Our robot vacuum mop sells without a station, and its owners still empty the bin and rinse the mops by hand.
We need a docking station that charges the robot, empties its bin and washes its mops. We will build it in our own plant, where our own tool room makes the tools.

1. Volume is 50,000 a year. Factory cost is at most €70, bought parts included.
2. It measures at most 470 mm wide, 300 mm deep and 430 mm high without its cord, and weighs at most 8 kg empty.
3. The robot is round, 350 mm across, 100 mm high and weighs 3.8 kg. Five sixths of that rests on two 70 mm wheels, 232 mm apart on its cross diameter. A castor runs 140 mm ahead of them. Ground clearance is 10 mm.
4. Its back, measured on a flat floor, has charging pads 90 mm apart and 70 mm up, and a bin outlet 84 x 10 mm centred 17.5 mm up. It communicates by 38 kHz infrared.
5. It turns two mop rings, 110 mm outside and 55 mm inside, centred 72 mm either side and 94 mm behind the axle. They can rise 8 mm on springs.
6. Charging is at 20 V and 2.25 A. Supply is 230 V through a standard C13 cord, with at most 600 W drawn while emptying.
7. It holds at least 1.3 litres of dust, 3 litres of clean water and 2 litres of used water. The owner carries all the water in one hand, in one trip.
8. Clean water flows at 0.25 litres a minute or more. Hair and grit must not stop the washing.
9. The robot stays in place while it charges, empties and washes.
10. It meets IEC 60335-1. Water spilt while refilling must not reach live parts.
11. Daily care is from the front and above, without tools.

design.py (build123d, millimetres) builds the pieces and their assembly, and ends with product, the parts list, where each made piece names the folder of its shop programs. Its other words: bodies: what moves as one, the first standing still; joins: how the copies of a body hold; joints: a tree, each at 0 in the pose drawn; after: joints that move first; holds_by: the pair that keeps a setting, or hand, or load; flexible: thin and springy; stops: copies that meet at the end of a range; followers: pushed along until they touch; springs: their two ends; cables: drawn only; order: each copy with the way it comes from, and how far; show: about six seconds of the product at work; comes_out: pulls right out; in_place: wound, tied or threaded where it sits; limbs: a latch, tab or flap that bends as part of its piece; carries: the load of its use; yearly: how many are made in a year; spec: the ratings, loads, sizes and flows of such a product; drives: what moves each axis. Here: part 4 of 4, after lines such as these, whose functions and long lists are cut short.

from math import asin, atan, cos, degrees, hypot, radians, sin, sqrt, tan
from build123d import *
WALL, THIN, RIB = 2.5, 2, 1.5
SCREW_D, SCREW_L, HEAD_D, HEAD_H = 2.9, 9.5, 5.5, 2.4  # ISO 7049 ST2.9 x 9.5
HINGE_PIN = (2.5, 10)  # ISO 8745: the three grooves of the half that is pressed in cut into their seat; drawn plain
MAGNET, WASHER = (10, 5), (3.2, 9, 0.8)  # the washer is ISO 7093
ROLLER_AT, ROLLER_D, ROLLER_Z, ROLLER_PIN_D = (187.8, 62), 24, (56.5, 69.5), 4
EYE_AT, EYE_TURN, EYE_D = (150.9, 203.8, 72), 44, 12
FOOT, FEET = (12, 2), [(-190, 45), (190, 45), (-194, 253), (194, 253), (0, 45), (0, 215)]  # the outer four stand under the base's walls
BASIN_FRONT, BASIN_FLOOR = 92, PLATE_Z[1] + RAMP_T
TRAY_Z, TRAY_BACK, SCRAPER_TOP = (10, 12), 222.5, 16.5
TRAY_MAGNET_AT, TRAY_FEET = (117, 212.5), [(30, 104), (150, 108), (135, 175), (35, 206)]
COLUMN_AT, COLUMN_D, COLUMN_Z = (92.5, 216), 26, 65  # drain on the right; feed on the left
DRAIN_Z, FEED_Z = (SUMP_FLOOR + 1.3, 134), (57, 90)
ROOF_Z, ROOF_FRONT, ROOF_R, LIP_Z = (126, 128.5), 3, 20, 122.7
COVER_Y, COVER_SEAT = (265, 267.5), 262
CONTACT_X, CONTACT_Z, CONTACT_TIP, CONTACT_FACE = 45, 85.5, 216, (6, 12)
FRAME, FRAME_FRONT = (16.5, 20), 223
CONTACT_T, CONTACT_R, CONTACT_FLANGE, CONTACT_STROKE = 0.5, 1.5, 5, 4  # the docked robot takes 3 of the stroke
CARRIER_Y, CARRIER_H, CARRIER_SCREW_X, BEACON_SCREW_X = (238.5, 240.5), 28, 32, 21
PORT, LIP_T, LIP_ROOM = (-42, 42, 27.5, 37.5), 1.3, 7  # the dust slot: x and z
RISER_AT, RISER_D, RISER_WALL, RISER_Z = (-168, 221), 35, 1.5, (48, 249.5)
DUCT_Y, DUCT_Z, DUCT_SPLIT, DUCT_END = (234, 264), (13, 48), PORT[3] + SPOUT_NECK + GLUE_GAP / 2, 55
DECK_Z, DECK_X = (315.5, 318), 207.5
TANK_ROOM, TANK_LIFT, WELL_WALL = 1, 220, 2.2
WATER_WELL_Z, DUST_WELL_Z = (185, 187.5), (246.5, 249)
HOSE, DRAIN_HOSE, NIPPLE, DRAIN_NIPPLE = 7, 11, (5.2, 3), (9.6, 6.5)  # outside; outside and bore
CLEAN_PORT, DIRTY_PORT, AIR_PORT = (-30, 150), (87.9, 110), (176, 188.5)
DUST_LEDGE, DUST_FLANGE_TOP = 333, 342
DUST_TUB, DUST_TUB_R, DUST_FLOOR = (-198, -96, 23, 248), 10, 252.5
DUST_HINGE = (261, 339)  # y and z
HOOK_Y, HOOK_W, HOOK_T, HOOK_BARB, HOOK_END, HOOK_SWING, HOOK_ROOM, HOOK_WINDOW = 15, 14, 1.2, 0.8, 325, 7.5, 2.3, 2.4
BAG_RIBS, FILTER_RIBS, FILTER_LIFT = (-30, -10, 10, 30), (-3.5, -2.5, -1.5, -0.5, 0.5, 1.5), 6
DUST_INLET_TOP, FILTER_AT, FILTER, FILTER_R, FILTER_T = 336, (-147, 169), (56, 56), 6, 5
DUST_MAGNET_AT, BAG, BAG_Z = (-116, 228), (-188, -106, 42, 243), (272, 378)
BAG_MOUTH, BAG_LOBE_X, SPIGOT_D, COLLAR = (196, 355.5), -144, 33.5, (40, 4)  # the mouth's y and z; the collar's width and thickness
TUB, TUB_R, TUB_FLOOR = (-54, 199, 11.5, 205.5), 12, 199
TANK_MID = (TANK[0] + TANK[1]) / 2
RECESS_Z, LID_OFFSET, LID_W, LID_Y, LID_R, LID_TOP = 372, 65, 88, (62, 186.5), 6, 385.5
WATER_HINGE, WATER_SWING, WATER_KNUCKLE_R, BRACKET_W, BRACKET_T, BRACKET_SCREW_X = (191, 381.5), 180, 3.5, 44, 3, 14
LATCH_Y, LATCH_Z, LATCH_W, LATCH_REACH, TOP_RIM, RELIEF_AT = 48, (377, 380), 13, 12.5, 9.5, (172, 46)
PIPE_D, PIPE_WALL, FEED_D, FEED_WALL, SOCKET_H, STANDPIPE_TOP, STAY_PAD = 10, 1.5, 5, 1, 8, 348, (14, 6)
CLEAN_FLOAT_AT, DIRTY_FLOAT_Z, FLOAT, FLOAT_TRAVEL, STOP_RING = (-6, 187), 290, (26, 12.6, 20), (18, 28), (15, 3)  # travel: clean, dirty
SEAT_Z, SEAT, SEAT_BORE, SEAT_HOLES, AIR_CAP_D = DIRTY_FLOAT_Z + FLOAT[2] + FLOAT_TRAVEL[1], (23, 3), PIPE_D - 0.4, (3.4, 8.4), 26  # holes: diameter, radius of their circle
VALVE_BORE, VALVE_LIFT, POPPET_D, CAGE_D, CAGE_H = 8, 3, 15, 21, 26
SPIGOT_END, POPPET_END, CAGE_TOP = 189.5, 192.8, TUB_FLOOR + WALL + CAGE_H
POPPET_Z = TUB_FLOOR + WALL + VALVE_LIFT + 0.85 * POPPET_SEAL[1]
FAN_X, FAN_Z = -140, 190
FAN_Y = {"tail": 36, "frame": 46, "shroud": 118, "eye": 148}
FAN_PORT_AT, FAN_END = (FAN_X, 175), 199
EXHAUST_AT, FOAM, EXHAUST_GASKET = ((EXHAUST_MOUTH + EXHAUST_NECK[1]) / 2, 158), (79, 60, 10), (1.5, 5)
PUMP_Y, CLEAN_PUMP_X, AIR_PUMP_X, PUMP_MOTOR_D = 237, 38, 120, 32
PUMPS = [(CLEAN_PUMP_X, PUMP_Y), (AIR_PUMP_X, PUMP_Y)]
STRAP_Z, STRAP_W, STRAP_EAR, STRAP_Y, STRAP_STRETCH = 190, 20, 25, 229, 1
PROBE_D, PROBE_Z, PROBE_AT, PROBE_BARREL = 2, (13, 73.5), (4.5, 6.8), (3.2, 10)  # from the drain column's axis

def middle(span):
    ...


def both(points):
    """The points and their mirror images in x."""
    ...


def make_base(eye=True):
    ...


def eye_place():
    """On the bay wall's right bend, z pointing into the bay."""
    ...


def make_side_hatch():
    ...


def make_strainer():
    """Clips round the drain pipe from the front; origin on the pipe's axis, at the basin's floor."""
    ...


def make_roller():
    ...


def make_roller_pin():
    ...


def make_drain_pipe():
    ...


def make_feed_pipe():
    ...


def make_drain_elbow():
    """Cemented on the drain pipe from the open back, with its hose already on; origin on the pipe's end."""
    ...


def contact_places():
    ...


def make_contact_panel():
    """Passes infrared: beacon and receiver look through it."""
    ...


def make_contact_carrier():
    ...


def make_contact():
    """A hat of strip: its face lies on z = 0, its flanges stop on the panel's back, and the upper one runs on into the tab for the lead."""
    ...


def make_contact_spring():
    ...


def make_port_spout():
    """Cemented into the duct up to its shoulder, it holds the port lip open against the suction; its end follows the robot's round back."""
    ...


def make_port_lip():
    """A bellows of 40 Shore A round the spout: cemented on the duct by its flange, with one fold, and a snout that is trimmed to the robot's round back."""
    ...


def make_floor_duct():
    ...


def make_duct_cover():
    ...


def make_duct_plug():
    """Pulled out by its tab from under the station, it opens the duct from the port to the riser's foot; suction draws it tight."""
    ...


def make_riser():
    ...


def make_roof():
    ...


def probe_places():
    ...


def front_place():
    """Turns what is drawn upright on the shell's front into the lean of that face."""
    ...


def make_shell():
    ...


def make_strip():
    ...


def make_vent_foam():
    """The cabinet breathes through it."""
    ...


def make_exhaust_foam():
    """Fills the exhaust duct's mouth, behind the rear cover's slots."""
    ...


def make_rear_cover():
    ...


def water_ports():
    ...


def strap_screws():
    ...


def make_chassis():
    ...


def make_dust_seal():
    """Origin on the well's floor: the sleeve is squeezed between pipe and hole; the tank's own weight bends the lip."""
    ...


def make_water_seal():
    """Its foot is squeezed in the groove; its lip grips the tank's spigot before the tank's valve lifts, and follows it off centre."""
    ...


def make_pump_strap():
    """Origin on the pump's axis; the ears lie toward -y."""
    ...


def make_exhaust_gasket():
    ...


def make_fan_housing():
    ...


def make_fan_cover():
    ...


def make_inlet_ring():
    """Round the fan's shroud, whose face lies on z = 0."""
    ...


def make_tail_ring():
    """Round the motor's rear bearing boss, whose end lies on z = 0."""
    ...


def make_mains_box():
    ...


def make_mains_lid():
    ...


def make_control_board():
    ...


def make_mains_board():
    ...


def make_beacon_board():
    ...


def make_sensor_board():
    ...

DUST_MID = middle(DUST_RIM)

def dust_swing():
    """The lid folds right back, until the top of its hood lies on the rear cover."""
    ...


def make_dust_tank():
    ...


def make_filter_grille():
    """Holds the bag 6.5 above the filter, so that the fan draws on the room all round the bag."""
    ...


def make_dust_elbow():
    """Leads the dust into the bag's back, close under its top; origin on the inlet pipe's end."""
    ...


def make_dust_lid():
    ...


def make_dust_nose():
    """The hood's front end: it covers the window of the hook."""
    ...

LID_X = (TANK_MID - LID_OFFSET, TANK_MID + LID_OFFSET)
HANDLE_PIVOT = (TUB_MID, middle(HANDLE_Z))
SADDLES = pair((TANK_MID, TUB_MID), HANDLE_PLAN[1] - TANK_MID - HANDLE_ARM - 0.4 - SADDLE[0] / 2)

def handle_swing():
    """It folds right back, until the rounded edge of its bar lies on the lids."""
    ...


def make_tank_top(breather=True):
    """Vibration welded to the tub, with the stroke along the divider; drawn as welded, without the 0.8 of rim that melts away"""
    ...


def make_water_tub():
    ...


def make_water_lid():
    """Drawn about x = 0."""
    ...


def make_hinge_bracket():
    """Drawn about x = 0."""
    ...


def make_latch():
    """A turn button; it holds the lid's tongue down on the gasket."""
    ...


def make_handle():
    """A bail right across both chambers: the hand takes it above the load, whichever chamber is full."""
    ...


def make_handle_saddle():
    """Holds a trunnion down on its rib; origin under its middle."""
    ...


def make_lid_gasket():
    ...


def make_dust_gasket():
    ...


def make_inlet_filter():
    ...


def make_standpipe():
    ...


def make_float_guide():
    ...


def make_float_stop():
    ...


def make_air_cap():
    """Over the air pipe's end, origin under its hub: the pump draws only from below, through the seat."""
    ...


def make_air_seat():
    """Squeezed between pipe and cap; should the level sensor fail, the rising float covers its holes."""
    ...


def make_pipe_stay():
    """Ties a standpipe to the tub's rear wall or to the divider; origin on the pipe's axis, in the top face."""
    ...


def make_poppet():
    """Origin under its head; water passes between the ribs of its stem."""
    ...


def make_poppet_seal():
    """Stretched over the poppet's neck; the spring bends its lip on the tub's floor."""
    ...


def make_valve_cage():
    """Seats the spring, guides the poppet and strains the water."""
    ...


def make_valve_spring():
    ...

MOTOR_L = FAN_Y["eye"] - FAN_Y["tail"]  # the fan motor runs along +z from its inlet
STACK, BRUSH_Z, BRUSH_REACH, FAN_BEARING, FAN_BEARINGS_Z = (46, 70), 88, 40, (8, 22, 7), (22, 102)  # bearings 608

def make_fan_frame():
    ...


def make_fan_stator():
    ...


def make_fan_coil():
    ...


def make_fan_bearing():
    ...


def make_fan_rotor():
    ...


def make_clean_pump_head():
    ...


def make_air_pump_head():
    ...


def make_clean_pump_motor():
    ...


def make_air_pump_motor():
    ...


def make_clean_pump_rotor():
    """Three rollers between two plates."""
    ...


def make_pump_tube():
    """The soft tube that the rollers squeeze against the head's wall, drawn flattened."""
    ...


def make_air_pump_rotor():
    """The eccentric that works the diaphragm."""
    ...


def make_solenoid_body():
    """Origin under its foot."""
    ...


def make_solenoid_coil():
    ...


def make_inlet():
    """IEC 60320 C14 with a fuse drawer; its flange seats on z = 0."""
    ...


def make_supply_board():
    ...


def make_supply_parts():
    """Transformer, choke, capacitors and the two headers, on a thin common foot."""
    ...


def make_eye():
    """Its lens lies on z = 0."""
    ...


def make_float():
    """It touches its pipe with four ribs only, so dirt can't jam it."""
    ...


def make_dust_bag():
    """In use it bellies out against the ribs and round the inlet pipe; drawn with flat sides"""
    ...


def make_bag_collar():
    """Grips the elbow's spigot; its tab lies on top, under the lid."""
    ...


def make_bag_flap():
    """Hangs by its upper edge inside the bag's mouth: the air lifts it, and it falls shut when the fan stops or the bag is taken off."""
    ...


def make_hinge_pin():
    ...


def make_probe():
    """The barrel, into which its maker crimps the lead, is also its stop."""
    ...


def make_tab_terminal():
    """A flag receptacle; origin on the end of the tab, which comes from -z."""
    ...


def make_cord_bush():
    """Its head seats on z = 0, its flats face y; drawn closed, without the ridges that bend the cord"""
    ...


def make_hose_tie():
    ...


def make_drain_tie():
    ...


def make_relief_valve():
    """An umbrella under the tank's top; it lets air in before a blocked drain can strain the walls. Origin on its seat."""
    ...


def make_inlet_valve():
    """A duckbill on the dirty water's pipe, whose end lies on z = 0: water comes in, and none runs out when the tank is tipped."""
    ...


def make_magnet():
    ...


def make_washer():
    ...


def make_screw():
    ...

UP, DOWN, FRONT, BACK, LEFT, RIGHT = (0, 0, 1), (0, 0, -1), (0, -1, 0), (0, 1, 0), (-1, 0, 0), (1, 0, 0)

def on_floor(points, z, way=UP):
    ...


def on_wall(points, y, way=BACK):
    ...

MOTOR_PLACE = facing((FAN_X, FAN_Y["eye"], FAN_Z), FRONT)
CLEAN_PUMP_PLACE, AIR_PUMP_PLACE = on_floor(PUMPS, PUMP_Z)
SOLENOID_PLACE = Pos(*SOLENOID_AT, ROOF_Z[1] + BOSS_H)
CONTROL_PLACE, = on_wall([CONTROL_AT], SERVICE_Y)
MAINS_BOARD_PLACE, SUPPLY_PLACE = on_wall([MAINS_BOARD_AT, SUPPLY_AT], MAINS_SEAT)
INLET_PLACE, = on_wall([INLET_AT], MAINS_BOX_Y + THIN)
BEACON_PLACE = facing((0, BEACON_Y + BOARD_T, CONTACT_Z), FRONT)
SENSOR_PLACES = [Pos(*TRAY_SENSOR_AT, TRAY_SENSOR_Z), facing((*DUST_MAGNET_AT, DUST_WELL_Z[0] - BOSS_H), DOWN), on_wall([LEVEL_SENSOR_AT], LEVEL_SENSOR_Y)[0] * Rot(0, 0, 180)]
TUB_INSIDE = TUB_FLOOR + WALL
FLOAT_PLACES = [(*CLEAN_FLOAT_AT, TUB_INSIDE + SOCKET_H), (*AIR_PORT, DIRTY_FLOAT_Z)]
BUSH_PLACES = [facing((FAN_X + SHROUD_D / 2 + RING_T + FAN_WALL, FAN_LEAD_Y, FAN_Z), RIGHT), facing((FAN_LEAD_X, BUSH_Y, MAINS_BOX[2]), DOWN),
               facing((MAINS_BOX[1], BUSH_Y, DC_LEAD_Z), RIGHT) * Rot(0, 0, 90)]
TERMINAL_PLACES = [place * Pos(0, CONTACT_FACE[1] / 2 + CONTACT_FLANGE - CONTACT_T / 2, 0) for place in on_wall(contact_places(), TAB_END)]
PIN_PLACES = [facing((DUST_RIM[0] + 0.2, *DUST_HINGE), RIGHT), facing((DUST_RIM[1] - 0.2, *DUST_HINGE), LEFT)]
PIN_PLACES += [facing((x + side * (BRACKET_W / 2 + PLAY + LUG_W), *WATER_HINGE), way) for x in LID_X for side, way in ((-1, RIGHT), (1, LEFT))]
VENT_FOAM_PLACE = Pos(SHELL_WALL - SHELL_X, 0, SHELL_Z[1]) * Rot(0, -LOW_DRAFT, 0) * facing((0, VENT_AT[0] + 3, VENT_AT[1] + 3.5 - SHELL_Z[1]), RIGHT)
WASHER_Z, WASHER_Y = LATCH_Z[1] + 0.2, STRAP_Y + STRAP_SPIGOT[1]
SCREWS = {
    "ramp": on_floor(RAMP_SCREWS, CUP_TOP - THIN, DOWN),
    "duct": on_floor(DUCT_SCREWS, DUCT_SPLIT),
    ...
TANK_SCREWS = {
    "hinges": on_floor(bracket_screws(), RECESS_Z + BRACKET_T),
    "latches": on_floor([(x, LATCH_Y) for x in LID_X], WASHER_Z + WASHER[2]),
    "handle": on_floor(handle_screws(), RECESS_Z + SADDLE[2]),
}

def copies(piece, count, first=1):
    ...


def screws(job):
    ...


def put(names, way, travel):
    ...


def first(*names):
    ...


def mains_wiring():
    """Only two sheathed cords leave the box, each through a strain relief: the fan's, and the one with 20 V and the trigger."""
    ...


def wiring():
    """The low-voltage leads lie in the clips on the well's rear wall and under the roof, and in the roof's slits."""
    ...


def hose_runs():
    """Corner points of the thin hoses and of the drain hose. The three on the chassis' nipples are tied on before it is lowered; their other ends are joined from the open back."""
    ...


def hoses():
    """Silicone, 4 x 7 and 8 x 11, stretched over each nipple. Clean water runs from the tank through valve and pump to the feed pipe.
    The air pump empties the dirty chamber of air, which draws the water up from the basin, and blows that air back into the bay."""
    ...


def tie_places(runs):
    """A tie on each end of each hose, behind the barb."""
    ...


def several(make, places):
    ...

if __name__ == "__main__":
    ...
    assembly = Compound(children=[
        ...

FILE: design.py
        Pos(*COLUMN_AT, BASIN_FLOOR) * make_strainer(),  # Strainer-1
        Location() * make_floor_duct(),  # Floor duct-1
        Location() * make_duct_cover(),  # Duct cover-1
        Location() * make_duct_plug(),  # Duct plug-1
        Pos(*RISER_AT, RISER_Z[0]) * make_riser(),  # Riser-1
        Location() * make_base(),  # Base-1
        Location() * make_side_hatch(),  # Side hatch-1
        *several(make_roller, on_floor(both([ROLLER_AT]), middle(ROLLER_Z))),  # Guide roller
        *several(make_roller_pin, on_floor(both([ROLLER_AT]), ROLLER_Z[0])),  # Roller pin
        eye_place() * make_eye(),  # Robot eye-1
        Location() * make_contact_panel(),  # Contact panel-1
        *several(make_contact, on_wall(contact_places(), CONTACT_TIP)),  # Contact
        *several(make_contact_spring, on_wall(contact_places(), CONTACT_TIP + CONTACT_T)),  # Contact spring
        *several(make_tab_terminal, TERMINAL_PLACES),  # Tab terminal

        Location() * make_contact_carrier(),  # Contact carrier-1
        BEACON_PLACE * make_beacon_board(),  # Beacon board-1
        Location() * make_port_spout(),  # Port spout-1
        Location() * make_port_lip(),  # Port lip-1
        Location() * make_roof(),  # Roof-1
        Pos(*COLUMN_AT, DRAIN_Z[0]) * make_drain_pipe(),  # Drain pipe-1
        Pos(*COLUMN_AT, DRAIN_Z[1]) * make_drain_elbow(),  # Drain elbow-1
        Pos(-COLUMN_AT[0], COLUMN_AT[1], FEED_Z[0]) * make_feed_pipe(),  # Feed pipe-1
        *several(make_probe, on_floor(probe_places(), PROBE_Z[0])),  # Overflow probe
        Location() * make_shell(),  # Shell-1
        front_place() * make_strip(),  # Strip-1
        VENT_FOAM_PLACE * make_vent_foam(),  # Vent foam-1
        *several(make_exhaust_foam, on_wall([EXHAUST_AT], COVER_Y[0], FRONT)),  # Exhaust foam
        Pos(0, 0, ROOF_Z[1]) * make_exhaust_gasket(),  # Exhaust gasket-1
        Location() * make_fan_housing(),  # Fan housing-1
        Location() * make_fan_cover(),  # Fan cover-1
        MOTOR_PLACE * make_fan_frame(),  # Fan motor frame-1
        MOTOR_PLACE * make_fan_stator(),  # Fan motor stator-1
        *several(make_fan_coil, [MOTOR_PLACE * Pos(0, 0, z) * Rot(0, 0, turn) for z in (STACK[0] - 9, STACK[1]) for turn in (0, 180)]),  # Fan motor coil
        *several(make_fan_bearing, [MOTOR_PLACE * Pos(0, 0, z) for z in FAN_BEARINGS_Z]),  # Fan motor bearing
        MOTOR_PLACE * make_fan_rotor(),  # Fan rotor-1
        MOTOR_PLACE * make_inlet_ring(),  # Inlet ring-1
        MOTOR_PLACE * Pos(0, 0, MOTOR_L) * make_tail_ring(),  # Tail ring-1
        SOLENOID_PLACE * make_solenoid_body(),  # Water valve body-1
        SOLENOID_PLACE * make_solenoid_coil(),  # Water valve coil-1
        Location() * make_chassis(),  # Chassis-1
        *several(make_dust_seal, on_floor([RISER_AT, FAN_PORT_AT], DUST_WELL_Z[1])),  # Dust seal
        *several(make_water_seal, on_floor(water_ports(), WATER_WELL_Z[1])),  # Water seal
        CLEAN_PUMP_PLACE * make_clean_pump_head(),  # Clean pump head-1
        CLEAN_PUMP_PLACE * make_clean_pump_motor(),  # Clean pump motor-1
        CLEAN_PUMP_PLACE * Rot(0, 0, -125) * make_pump_tube(),  # Clean pump tube-1
        CLEAN_PUMP_PLACE * make_clean_pump_rotor(),  # Clean pump rotor-1
        AIR_PUMP_PLACE * make_air_pump_head(),  # Air pump head-1
        AIR_PUMP_PLACE * make_air_pump_motor(),  # Air pump motor-1
        AIR_PUMP_PLACE * make_air_pump_rotor(),  # Air pump rotor-1
        *several(make_pump_strap, on_floor(PUMPS, STRAP_Z)),  # Pump strap
        *several(make_hose_tie, tie_places(hose_runs()[0])),  # Hose tie
        *several(make_drain_tie, tie_places(hose_runs()[1])),  # Drain tie
        *several(make_sensor_board, SENSOR_PLACES),  # Sensor board
        CONTROL_PLACE * make_control_board(),  # Control board-1
        Location() * make_mains_box(),  # Mains box-1
        MAINS_BOARD_PLACE * make_mains_board(),  # Mains board-1
        SUPPLY_PLACE * make_supply_board(),  # Power supply board-1
        SUPPLY_PLACE * make_supply_parts(),  # Power supply parts-1
        Location() * make_mains_lid(),  # Mains lid-1
        *several(make_cord_bush, BUSH_PLACES),  # Cord bush
        INLET_PLACE * make_inlet(),  # Mains inlet-1
        Location() * make_rear_cover(),  # Rear cover-1
        Location() * make_dust_tank(),  # Dust tank-1
        Pos(0, 0, DUST_LEDGE) * make_dust_gasket(),  # Dust gasket-1
        Pos(0, 0, DUST_FLOOR + THIN + FILTER_LIFT) * make_inlet_filter(),  # Inlet filter-1
        Location() * make_filter_grille(),  # Filter grille-1
        Pos(*RISER_AT, DUST_INLET_TOP) * make_dust_elbow(),  # Dust elbow-1
        Location() * make_dust_bag(),  # Dust bag-1
        Location() * make_bag_collar(),  # Bag collar-1
        Location() * make_bag_flap(),  # Bag flap-1
        Location() * make_dust_lid(),  # Dust lid-1
        Location() * make_dust_nose(),  # Dust nose-1
        *several(make_magnet, [Pos(*TRAY_MAGNET_AT, TRAY_Z[1]), Pos(*DUST_MAGNET_AT, DUST_FLOOR + THIN)]),  # Magnet
        Location() * make_water_tub(),  # Water tub-1
        *several(make_standpipe, on_floor([DIRTY_PORT, AIR_PORT], TUB_INSIDE)),  # Standpipe
        *several(make_pipe_stay, [Pos(*DIRTY_PORT, DIRTY_FLOAT_Z) * Rot(0, 0, 90), Pos(*AIR_PORT, DIRTY_FLOAT_Z)]),  # Pipe stay
        Pos(*DIRTY_PORT, STANDPIPE_TOP) * make_inlet_valve(),  # Inlet valve-1
        Pos(*AIR_PORT, SEAT_Z) * make_air_seat(),  # Air seat-1
        Pos(*AIR_PORT, SEAT_Z + SEAT[1]) * make_air_cap(),  # Air cap-1
        Pos(*CLEAN_FLOAT_AT, TUB_INSIDE) * make_float_guide(),  # Float guide-1
        *several(make_float, [Pos(place) for place in FLOAT_PLACES]),  # Float
        Pos(FLOAT_PLACES[0]) * Pos(0, 0, FLOAT[2] + FLOAT_TRAVEL[0]) * make_float_stop(),  # Float stop-1
        Pos(*CLEAN_PORT, POPPET_Z) * make_poppet(),  # Poppet-1
        Pos(*CLEAN_PORT, POPPET_Z) * make_poppet_seal(),  # Poppet seal-1
        Pos(*CLEAN_PORT, POPPET_Z + THIN) * make_valve_spring(),  # Valve spring-1
        Pos(*CLEAN_PORT, TUB_INSIDE) * make_valve_cage(),  # Valve cage-1
        Location() * make_tank_top(),  # Tank top-1
        Pos(*RELIEF_AT, RECESS_Z - WALL) * make_relief_valve(),  # Relief valve-1
        Location() * make_handle(),  # Handle-1
        *several(make_handle_saddle, on_floor(SADDLES, RECESS_Z)),  # Handle saddle
        *several(make_lid_gasket, [Pos(x, 0, RECESS_Z) for x in LID_X]),  # Lid gasket
        *several(make_water_lid, [Pos(x, 0, 0) for x in LID_X]),  # Water lid
        *several(make_hinge_bracket, [Pos(x, 0, 0) for x in LID_X]),  # Hinge bracket
        *several(make_latch, [Pos(x, LATCH_Y, LATCH_Z[0]) for x in LID_X]),  # Latch
        *several(make_washer, [Pos(x, LATCH_Y, WASHER_Z) for x in LID_X] + on_wall(strap_screws(), WASHER_Y)),  # Washer
        *several(make_hinge_pin, PIN_PLACES),  # Hinge pin
        *several(make_screw, [place for places in SCREWS.values() for place in places]),  # Screw
        *several(make_screw, [place for places in TANK_SCREWS.values() for place in places]),  # Tank screw
    ])

BLACK, GREY = "#111113 plastic", "#3c3d40 plastic"
MADE = {
    ("ABS", BLACK): ["Bottom plate", "Ramp", "Wash tray", "Magnet cap", "Base", "Side hatch", "Port spout", "Drain pipe", "Feed pipe"],
    ("ABS", "#2a2a2c plastic"): ["Dust tank", "Dust lid", "Dust nose", "Water tub", "Tank top", "Handle", "Water lid"],
    ("ABS", GREY): ["Floor duct", "Duct cover", "Riser", "Drain elbow", "Dust elbow", "Filter grille", "Standpipe", "Pipe stay", "Air cap", "Float guide", "Float stop", "Valve cage"],
    ("ABS", "silver paint"): ["Strip"],
    ("ABS V0", BLACK): ["Contact carrier", "Roof", "Chassis", "Rear cover"],
    ("PC-ABS V0", "#e9e9eb plastic"): ["Shell"],
    ("PC-ABS V0", "#6b6c70 plastic"): ["Mains box", "Mains lid"],
    ("PC V0", BLACK): ["Contact panel"],
    ("PP", BLACK): ["Strainer"],
    ("PP V0", GREY): ["Fan housing", "Fan cover"],
    ("acetal (POM)", BLACK): ["Guide roller", "Hinge bracket", "Latch", "Handle saddle"],
    ("acetal (POM)", "white plastic"): ["Poppet"],
    ("silicone", "grey rubber"): ["Dust seal", "Water seal", "Poppet seal", "Air seat"],
    ("rubber EPDM", "black rubber"): ["Port lip", "Duct plug", "Inlet ring", "Tail ring", "Pump strap"],
    ("foam", "black foam"): ["Exhaust foam", "Vent foam", "Exhaust gasket", "Inlet filter", "Dust gasket", "Lid gasket"],
    ("phosphor bronze", "nickel"): ["Contact"],
    ("stainless steel 304", "stainless steel"): ["Roller pin", "Contact spring", "Valve spring"],
    ("FR4", "green"): ["Control board", "Mains board", "Beacon board", "Sensor board"],
}
UNITS = {  # name as sold: its parts, with material, finish and grams
    "vacuum motor 230 V, 580 W at most, with thermal cut-out, 35000 rpm, 15 kPa": {
        "Fan motor frame": ("steel", "zinc steel", 210), "Fan motor stator": ("silicon steel", "grey steel", 250), "Fan motor coil": ("copper", "copper", 22),
        "Fan motor bearing": ("steel", "steel", 12), "Fan rotor": ("steel", "aluminium", 260)},
    "peristaltic pump with 30:1 gear motor, 20 V 6 W, 0.3 l/min": {
        "Clean pump head": ("acetal", "white plastic", 24), "Clean pump motor": ("steel", "zinc steel", 105), "Clean pump tube": ("silicone", "yellow rubber", 2), "Clean pump rotor": ("acetal", "white plastic", 10)},
    "diaphragm air pump with DC motor, 20 V 10 W, 8 l/min": {"Air pump head": ("ABS", BLACK, 26), "Air pump motor": ("steel", "zinc steel", 100), "Air pump rotor": ("steel", "brass", 14)},
    "water solenoid valve 20 V 3 W, normally closed": {"Water valve body": ("PP", "#c9cdb0 plastic", 10), "Water valve coil": ("copper", "blue plastic", 32)},
    "open frame power supply 230 V to 20 V, 3.25 A, 65 W, double insulated": {"Power supply board": ("FR4", "green", 14), "Power supply parts": ("ferrite", "#c9a227 plastic", 86)},
    "IEC appliance inlet C14, 10 A, with fuse, snap-in, 2 mm panel": {"Mains inlet": ("pa6", BLACK, 17)},
    "infrared reflex sensor 5 V, 12 mm barrel": {"Robot eye": ("PC", "#050505 plastic", 3)},
    "nonwoven dust bag 1.5 l with rubber collar and self-closing flap": {
        "Dust bag": ("fabric", "white fabric", 14), "Bag collar": ("rubber", "grey rubber", 5), "Bag flap": ("rubber", "grey rubber", 1)},
    "ring float 26 x 20 with NdFeB magnet inside": {"Float": ("PP", "white plastic", 5)},
    "silicone umbrella valve 14 mm, opens at 7 kPa": {"Relief valve": ("silicone", "grey rubber", 0.2)},
    "silicone duckbill valve for 10 mm pipe": {"Inlet valve": ("silicone", "grey rubber", 1.1)},
    "flag receptacle 4.8 x 0.5, DIN 46247, crimped on its lead": {"Tab terminal": ("brass", "tin", 0.6)},
    "strain relief bushing, hole 11.1 x 10, round cord 6": {"Cord bush": ("pa6", BLACK, 1.2)},
    "level probe, stainless pin 2 x 60 with crimp barrel and lead": {"Overflow probe": ("stainless steel 316", "stainless steel", 2)},
    f"grooved pin ISO 8745 {HINGE_PIN[0]} x {HINGE_PIN[1]}, half length, stainless": {"Hinge pin": ("stainless steel 304", "stainless steel", 0.4)},
    "large or penny washer ISO7093 M3, 9 x 0.8, stainless": {"Washer": ("stainless steel 304", "stainless steel", 0.4)},
}
FAN_MOTOR = ["Fan motor frame-1", "Fan motor stator-1", *copies("Fan motor coil", 4), *copies("Fan motor bearing", 2), "Fan rotor-1"]
BAG_PARTS = ["Dust bag-1", "Bag collar-1", "Bag flap-1"]
SIDES = (("left", 1), ("right", 2))
CHAMBERS = (("clean", 1), ("dirty", 2))

product = {
    "name": "Docking station for a robot vacuum mop",
    "yearly": 50000,
    "pieces": {
        **{name: {"folder": name.lower().replace(" ", "_"), "material": material, "finish": finish} for (material, finish), names in MADE.items() for name in names},
        **{name: {"bought": unit, "material": material, "finish": finish, "grams": grams} for unit, parts in UNITS.items() for name, (material, finish, grams) in parts.items()},
        **{name: {"bought": f"cable tie 2.5 x 100, nylon, 80 N, round a hose of {hose}", "material": "pa66", "finish": "white plastic", "grams": 0.3, "flexible": True}
           for name, hose in (("Hose tie", HOSE), ("Drain tie", DRAIN_HOSE))},
        "Screw": {"bought": f"TAPPING {SCREW_D}x{SCREW_L}"},
        "Tank screw": {"bought": f"TAPPING {SCREW_D}x{SCREW_L}", "material": "stainless steel 304", "finish": "stainless steel"},
        "Magnet": {"bought": f"MAGNET {MAGNET[0]}x{MAGNET[1]}"},
        "Foot": {"bought": f"FOOT {FOOT[0]}x{FOOT[1]}"},
    },
    "bodies": {
        "frame": ["Bottom plate-1"],
        "fan rotor": ["Fan rotor-1"],
        "clean pump rotor": ["Clean pump rotor-1"],
        "air pump rotor": ["Air pump rotor-1"],
        **{f"{side} contact": [f"Contact-{k}", f"Tab terminal-{k}"] for side, k in SIDES},
        **{f"{side} roller": [f"Guide roller-{k}"] for side, k in SIDES},
        "dust tank": ["Dust tank-1", "Dust gasket-1", "Inlet filter-1", "Filter grille-1", "Dust elbow-1", *BAG_PARTS, "Magnet-2", *copies("Hinge pin", 2)],
        "dust lid": ["Dust lid-1", "Dust nose-1"],
        "water tank": ["Water tub-1", "Tank top-1", "Float guide-1", "Float stop-1", "Valve cage-1", "Valve spring-1", "Inlet valve-1", "Relief valve-1", "Air seat-1", "Air cap-1",
                       *[name for piece in ("Standpipe", "Pipe stay", "Lid gasket", "Hinge bracket", "Handle saddle", "Washer") for name in copies(piece, 2)],
                       *[name for job in TANK_SCREWS for name in screws(job)]],
        "handle": ["Handle-1"],
        "poppet": ["Poppet-1", "Poppet seal-1"],
        **{f"{side} lid": [f"Water lid-{k}", *copies("Hinge pin", 2, 2 * k + 1)] for side, k in CHAMBERS},
        **{f"{side} latch": [f"Latch-{k}"] for side, k in CHAMBERS},
        **{f"{side} float": [f"Float-{k}"] for side, k in CHAMBERS},
    },
    "joins": [
        *[[foot, "Bottom plate-1", "glue"] for foot in copies("Foot", len(FEET))],
        ["Duct cover-1", "Floor duct-1", "weld"], ["Riser-1", "Duct cover-1", "glue"], ["Duct plug-1", "Floor duct-1", "press"],
        ["Side hatch-1", "Base-1", "glue"], ["Robot eye-1", "Base-1", "glue"],
        *[[name, duct, "glue"] for name in ("Port spout-1", "Port lip-1") for duct in ("Floor duct-1", "Duct cover-1")],
        *[[f"Tab terminal-{k}", f"Contact-{k}", "snap"] for _, k in SIDES],
        *[[pin, "Base-1", "press"] for pin in copies("Roller pin", 2)],
        ["Wash tray-1", "Ramp-1", "rests"], ["Magnet-1", "Wash tray-1", "glue"], ["Magnet cap-1", "Wash tray-1", "glue"], ["Strainer-1", "Drain pipe-1", "snap"],
        ["Drain pipe-1", "Roof-1", "glue"], ["Feed pipe-1", "Roof-1", "glue"], ["Drain elbow-1", "Drain pipe-1", "glue"],
        *[[probe, "Roof-1", "glue"] for probe in copies("Overflow probe", 2)],
        ["Strip-1", "Shell-1", "glue"], ["Vent foam-1", "Shell-1", "glue"], ["Exhaust foam-1", "Rear cover-1", "glue"], ["Exhaust gasket-1", "Roof-1", "glue"],
        ["Inlet ring-1", "Fan motor frame-1", "press"], ["Tail ring-1", "Fan motor frame-1", "press"],
        ["Tail ring-1", "Fan housing-1", "clamp"],
        *[[seal, "Chassis-1", "press"] for seal in copies("Dust seal", 2) + copies("Water seal", 3)],
        ["Pump strap-1", "Clean pump motor-1", "clamp"], ["Pump strap-2", "Air pump motor-1", "clamp"],
        ["Mains inlet-1", "Mains lid-1", "snap"],
        ["Dust gasket-1", "Dust tank-1", "glue"], ["Magnet-2", "Dust tank-1", "glue"], ["Inlet filter-1", "Dust tank-1", "press"],
        ["Filter grille-1", "Dust tank-1", "rests"], ["Dust elbow-1", "Dust tank-1", "glue"], ["Bag collar-1", "Dust elbow-1", "press"],
        ["Dust nose-1", "Dust lid-1", "weld"],
        *[[pin, "Dust tank-1", "press"] for pin in copies("Hinge pin", 2)],
        ["Tank top-1", "Water tub-1", "weld"],
        *[[name, "Water tub-1", "glue"] for name in ["Float guide-1", "Valve cage-1", *copies("Standpipe", 2)]],
        ["Float stop-1", "Float guide-1", "glue"], ["Air cap-1", "Standpipe-2", "glue"],
        ["Air seat-1", "Standpipe-2", "press"], ["Inlet valve-1", "Standpipe-1", "press"], ["Relief valve-1", "Tank top-1", "press"],
        *[[f"Pipe stay-{k}", name, "glue"] for k in (1, 2) for name in (f"Standpipe-{k}", "Water tub-1")],
        ["Poppet seal-1", "Poppet-1", "press"],
        *[[f"Lid gasket-{k}", "Tank top-1", "glue"] for _, k in CHAMBERS],
        *[[pin, f"Water lid-{k}", "press"] for _, k in CHAMBERS for pin in copies("Hinge pin", 2, 2 * k + 1)],
    ],
    "joints": [
        {"name": "fan", "type": "hinge", "on": "frame", "moves": "fan rotor", "at": [FAN_X, FAN_Y["shroud"], FAN_Z], "axis": BACK},
        {"name": "clean pump", "type": "hinge", "on": "frame", "moves": "clean pump rotor", "at": [CLEAN_PUMP_X, PUMP_Y, STRAP_Z], "axis": UP},
        {"name": "air pump", "type": "hinge", "on": "frame", "moves": "air pump rotor", "at": [AIR_PUMP_X, PUMP_Y, STRAP_Z], "axis": UP},
        *[{"name": f"{side} contact", "type": "slide", "on": "frame", "moves": f"{side} contact", "at": [x, FRAME_FRONT, z], "axis": BACK, "range": [0, CONTACT_STROKE]}
          for (side, _), (x, z) in zip(SIDES, contact_places())],
        *[{"name": f"{side} roller", "type": "hinge", "on": "frame", "moves": f"{side} roller", "at": [*at, middle(ROLLER_Z)], "axis": UP} for (side, _), at in zip(SIDES, both([ROLLER_AT]))],
        {"name": "dust tank", "type": "slide", "on": "frame", "moves": "dust tank", "at": [DUST_MID, middle(DUST_TUB[2:]), DECK_Z[1]], "axis": UP, "range": [0, TANK_LIFT], "comes_out": True},
        {"name": "dust lid", "type": "hinge", "on": "dust tank", "moves": "dust lid", "at": [DUST_MID, *DUST_HINGE], "axis": LEFT, "range": [0, dust_swing()], "after": {"dust hook": HOOK_SWING}, "holds_by": "hand"},
        {"name": "water tank", "type": "slide", "on": "frame", "moves": "water tank", "at": [TANK_MID, middle(TUB[2:]), DECK_Z[1]], "axis": UP, "range": [0, TANK_LIFT], "comes_out": True},
        {"name": "handle", "type": "hinge", "on": "water tank", "moves": "handle", "at": [TANK_MID, *HANDLE_PIVOT], "axis": LEFT, "range": [0, handle_swing()], "holds_by": "hand"},
        {"name": "tank valve", "type": "slide", "on": "water tank", "moves": "poppet", "at": [*CLEAN_PORT, POPPET_Z], "axis": UP, "range": [-VALVE_LIFT, 1]},
        *[{"name": f"{side} latch", "type": "hinge", "on": "water tank", "moves": f"{side} latch", "at": [x, LATCH_Y, middle(LATCH_Z)], "axis": UP, "holds_by": [f"Latch-{k}", f"Water lid-{k}"]}
          for (side, k), x in zip(CHAMBERS, LID_X)],
        *[{"name": f"{side} lid", "type": "hinge", "on": "water tank", "moves": f"{side} lid", "at": [x, *WATER_HINGE], "axis": LEFT, "range": [0, WATER_SWING], "after": {f"{side} latch": 90}, "holds_by": "hand"}
          for (side, _), x in zip(CHAMBERS, LID_X)],
        *[{"name": f"{side} float", "type": "slide", "on": "water tank", "moves": f"{side} float", "at": at, "axis": UP, "range": [0, travel], "holds_by": "load"}
          for (side, _), at, travel in zip(CHAMBERS, FLOAT_PLACES, FLOAT_TRAVEL)],
    ],
    "limbs": [{"name": "dust hook", "of": "Dust lid-1", "box": [[DUST_MID - HOOK_W, HOOK_Y - 1.5, HOOK_END - 1], [DUST_MID + HOOK_W, HOOK_Y + 2.5, DUST_FLANGE_TOP - THIN - 0.5]],
               "at": [DUST_MID, HOOK_Y + HOOK_T / 2, DUST_FLANGE_TOP - THIN], "axis": RIGHT, "range": [0, HOOK_SWING]}],
    "stops": [
        *[{"joint": f"{side} contact", "at": at, "between": [f"Contact-{k}", stop]} for side, k in SIDES for at, stop in ((0, "Contact panel-1"), (CONTACT_STROKE, "Contact carrier-1"))],
        {"joint": "dust tank", "at": 0, "between": ["Dust tank-1", "Chassis-1"]},
        {"joint": "dust lid", "at": 0, "between": ["Dust lid-1", "Dust tank-1"]},
        {"joint": "dust lid", "at": dust_swing(), "between": ["Dust lid-1", "Rear cover-1"]},
        {"joint": "water tank", "at": 0, "between": ["Water tub-1", "Chassis-1"]},
        *[{"joint": f"{side} lid", "at": at, "between": [f"Water lid-{k}", stop]} for side, k in CHAMBERS for at, stop in ((0, f"Lid gasket-{k}"), (WATER_SWING, "Tank top-1"))],
        {"joint": "handle", "at": 0, "between": ["Handle-1", "Tank top-1"]},
        {"joint": "handle", "at": handle_swing(), "between": ["Handle-1", "Water lid-1"]},
        {"joint": "clean float", "at": FLOAT_TRAVEL[0], "between": ["Float-1", "Float stop-1"]},
        {"joint": "dirty float", "at": FLOAT_TRAVEL[1], "between": ["Float-2", "Air seat-1"]},
        {"joint": "clean float", "at": 0, "between": ["Float-1", "Water tub-1"]},
        {"joint": "dirty float", "at": 0, "between": ["Float-2", "Pipe stay-2"]},
    ],
    "followers": [{"joint": "tank valve", "between": ["Poppet-1", "Chassis-1"], "toward": -1}],
    "springs": [
        *[{"copy": f"Contact spring-{k}", "from": [f"{side} contact", [x, CONTACT_TIP + CONTACT_T, z]], "to": ["frame", [x, CARRIER_Y[0], z]]} for (side, k), (x, z) in zip(SIDES, contact_places())],
        {"copy": "Valve spring-1", "from": ["poppet", [*CLEAN_PORT, POPPET_Z + THIN]], "to": ["water tank", [*CLEAN_PORT, CAGE_TOP - THIN]]},
    ],
    "drives": [
        {"joint": "fan", "by": ["Fan motor stator-1", "Fan rotor-1"], "rated": 0.1, "peak": 0.3, "speed": 35000 * 6},
        {"joint": "clean pump", "by": ["Clean pump motor-1", "Clean pump rotor-1"], "rated": 0.15, "peak": 0.5, "speed": 200 * 6},
        {"joint": "air pump", "by": ["Air pump motor-1", "Air pump rotor-1"], "rated": 0.015, "peak": 0.06, "speed": 4000 * 6},
    ],
    # 230 V: fused inlet -> mains board (fuse, varistor, X capacitor) -> power supply, and through the triac to the fan, 2.5 A; earth goes to the fan's frame.
    # 20 V, 3.25 A: power supply -> control board (red on pin 2, black on pin 1) -> charging contacts 2.25 A (high-side switch and shunt; off during washing and emptying), clean pump 0.3 A, air pump 0.5 A,
    #   water valve 0.15 A and the triac's optocoupler 10 mA (low-side switches with diodes), each on its own pair of wires.
    # 5 V, 90 mA: the control board's regulator -> controller, buzzer, beacon with its receiver (5 cores), three sensor boards and the eye (3 cores each), overflow probes (2 wires).
    # The robot orders emptying, washing and stop over infrared and is told the station's faults the same way; the buzzer sounds them too.
    # The dirty float is read by a sensor on the back of the control board itself. There is no stop button: the mains plug disconnects.
    "cables": mains_wiring() + wiring() + hoses(),
    "order": [
        first("Bottom plate-1"),
        put(copies("Foot", len(FEET)), DOWN, 10),
        put("Ramp-1", UP, 80), put(screws("ramp"), DOWN, 20),
        {"group": "duct", "steps": [first("Floor duct-1"), put("Duct cover-1", UP, 20), put("Duct plug-1", DOWN, 20)]},
        put("@duct", UP, 70), put(screws("duct"), UP, 50),
        put("Sensor board-1", UP, 70), put(screws("tray sensor"), UP, 70),
        {"group": "bay", "steps": [
            first("Base-1"), put("Side hatch-1", LEFT, 10),
            put("Guide roller-1", RIGHT, 40), put("Guide roller-2", LEFT, 40), put(copies("Roller pin", 2), DOWN, 90),
            {"put": ["Robot eye-1"], "path": [[12 * sin(radians(EYE_TURN)), 12 * cos(radians(EYE_TURN)), 0], [0, 0, 70]]},
            put("Contact panel-1", FRONT, 240), put(copies("Contact", 2), BACK, 60), put(copies("Contact spring", 2), BACK, 60),
            put("Contact carrier-1", BACK, 50), put(screws("carrier"), BACK, 50), put(copies("Tab terminal", 2), BACK, 40),
            put("Beacon board-1", BACK, 30), put(screws("beacon"), BACK, 30)]},
        put("@bay", UP, 80), put(screws("plate"), DOWN, 90), put("Port spout-1", FRONT, 240), put("Port lip-1", FRONT, 240),
        {"group": "housing", "steps": [
            first("Roof-1"), put(copies("Overflow probe", 2), UP, 130), put(["Drain pipe-1", "Feed pipe-1"], UP, 140), put("Exhaust gasket-1", UP, 20),
            put("Shell-1", UP, 20), put(screws("shell"), DOWN, 130), put("Strip-1", FRONT, 10),
            {"put": ["Vent foam-1"], "path": [[15, 0, 0], [0, 0, 210]]}]},
        put("@housing", UP, 130), put(screws("roof"), UP, 280),
        put("Riser-1", UP, 290),
        {"group": "motor", "steps": [first(*FAN_MOTOR), put("Inlet ring-1", BACK, 20), put("Tail ring-1", FRONT, 20)]},
        {"group": "fan", "steps": [first("Fan housing-1"), put("@motor", UP, 60), put("Cord bush-1", UP, 60), put("Fan cover-1", UP, 60), put(screws("fan cover"), UP, 80)]},
        put("@fan", UP, 200), put(screws("fan legs"), UP, 210),
        put(["Water valve body-1", "Water valve coil-1"], UP, 200), put(screws("valve"), UP, 210),
        {"group": "chassis", "steps": [first("Chassis-1"), put("Sensor board-2", DOWN, 120), put(screws("dust sensor"), DOWN, 120), put(copies("Water seal", 3), UP, 140)]},
        put("@chassis", UP, 210), put(screws("chassis"), UP, 210), put(copies("Dust seal", 2), UP, 100),
        {"put": ["Drain elbow-1"], "path": [[0, 0, SOCKET_H + 2], [0, 80, 0]]},
        put(["Clean pump head-1", "Clean pump motor-1", "Clean pump tube-1", "Clean pump rotor-1"], BACK, 60),
        put(["Air pump head-1", "Air pump motor-1", "Air pump rotor-1"], BACK, 60),
        put(copies("Pump strap", 2), BACK, 50), put(copies("Washer", 4, 3), BACK, 50), put(screws("straps"), BACK, 60),
        {"put": copies("Hose tie", 10) + copies("Drain tie", 2), "in_place": "tied"},
        put(["Sensor board-3", "Control board-1", "Mains box-1"], BACK, 60), put(screws("level sensor") + screws("control") + screws("mains box"), BACK, 70),
        put("Mains board-1", BACK, 50), put(["Power supply board-1", "Power supply parts-1"], BACK, 50), put(screws("mains boards"), BACK, 60), put(copies("Cord bush", 2, 2), BACK, 30),
        {"group": "mains lid", "steps": [first("Mains lid-1"), put("Mains inlet-1", BACK, 40)]},
        put("@mains lid", BACK, 50), put(screws("mains lid"), BACK, 30),
        {"group": "rear cover", "steps": [first("Rear cover-1"), put("Exhaust foam-1", FRONT, 20)]},
        put("@rear cover", BACK, 40), put(screws("rear cover"), BACK, 30),
        {"put": ["Strainer-1"], "path": [[0, -28, 0.45], [0, 0, 12], [0, -210, 0]]},
        {"group": "tray", "steps": [first("Wash tray-1"), put("Magnet-1", UP, 10), put("Magnet cap-1", UP, 10)]},
        {"put": ["@tray"], "path": [[0, 0, 10], [0, -240, 0]]},
        {"group": "dust lid", "steps": [first("Dust lid-1"), put("Dust nose-1", UP, 50)]},
        {"group": "dust tank", "steps": [
            first("Dust tank-1"), put(["Magnet-2", "Inlet filter-1", "Dust gasket-1"], UP, 100), put(["Filter grille-1", "Dust elbow-1"], UP, 100),
            {"put": BAG_PARTS, "path": [[0, -6, 0], [0, 0, 110]]},
            put("@dust lid", UP, 60), put("Hinge pin-1", LEFT, 15), put("Hinge pin-2", RIGHT, 15)]},
        put("@dust tank", UP, 100),
        {"group": "poppet", "steps": [first("Poppet-1"), put("Poppet seal-1", DOWN, 15)]},
        *[{"group": f"{side} lid", "steps": [first(f"Water lid-{k}"), put(f"Hinge bracket-{k}", BACK, 20), put(f"Hinge pin-{2 * k + 1}", LEFT, 30), put(f"Hinge pin-{2 * k + 2}", RIGHT, 30)]}
          for side, k in CHAMBERS],
        {"group": "tank top", "steps": [first("Tank top-1"), put("Relief valve-1", DOWN, 70)]},
        {"group": "water tank", "steps": [
            first("Water tub-1"), put(["Float guide-1", *copies("Standpipe", 2)], UP, 140), put(copies("Pipe stay", 2), UP, 90), put(copies("Float", 2), UP, 160),
            put(["Float stop-1", "Air seat-1", "Inlet valve-1"], UP, 140), put("Air cap-1", UP, 40),
            put("@poppet", UP, 180), put("Valve spring-1", UP, 170), put("Valve cage-1", UP, 170),
            put("@tank top", UP, 50), put(["Handle-1", *copies("Lid gasket", 2)], UP, 20), put(copies("Handle saddle", 2), UP, 20), put("@clean lid", UP, 20), put("@dirty lid", UP, 20),
            put(copies("Latch", 2), UP, 20), put(copies("Washer", 2), UP, 20), put([name for job in TANK_SCREWS for name in screws(job)], UP, 30)]},
        put("@water tank", UP, 160),
    ],
    "show": [
        {"move": {"left roller": 360, "right roller": -360, "left contact": 3, "right contact": 3}, "seconds": 0.7},
        {"move": {"fan": 2160}, "seconds": 0.7, "steady": True},
        {"move": {"clean pump": 720, "air pump": 1440, "dirty float": FLOAT_TRAVEL[1], "handle": 90}, "seconds": 0.7, "steady": True},
        {"move": {"water tank": 170, "dust tank": 110}, "seconds": 1.1},
        {"move": {"handle": 0, "clean latch": 90, "dirty latch": 90, "dust hook": HOOK_SWING}, "seconds": 0.5},
        {"move": {"dust lid": 110, "clean lid": 110, "dirty lid": 110, "dirty float": 0}, "seconds": 0.9},
        {"move": {"dust lid": 0, "clean lid": 0, "dirty lid": 0}, "seconds": 0.7},
        {"move": {"water tank": 0, "dust tank": 0, "clean latch": 0, "dirty latch": 0, "dust hook": 0, "left contact": 0, "right contact": 0}, "seconds": 1.1},
    ],
    "carries": [{"on": ["Ramp-1"], "newtons": 37}, {"on": ["Water tub-1"], "newtons": 60}],  # the robot; both chambers full
    "spec": {
        "size": [422, 272, 386], "grams": 7000,
        "volts": 230, "watts": 600,
        "loads": [{"on": "Handle-1", "newtons": 75, "way": FRONT}],  # the bail swings into line with the pull, so it is loaded along its arms
        "flows": [{"of": "air", "bar": 0.15, "in": [0, DUCT_Y[0] - 1, middle(PORT[2:])], "out": [RISER_AT[0], BAG_MOUTH[0] + 5, BAG_MOUTH[1]], "bore": 9}],
    },
}
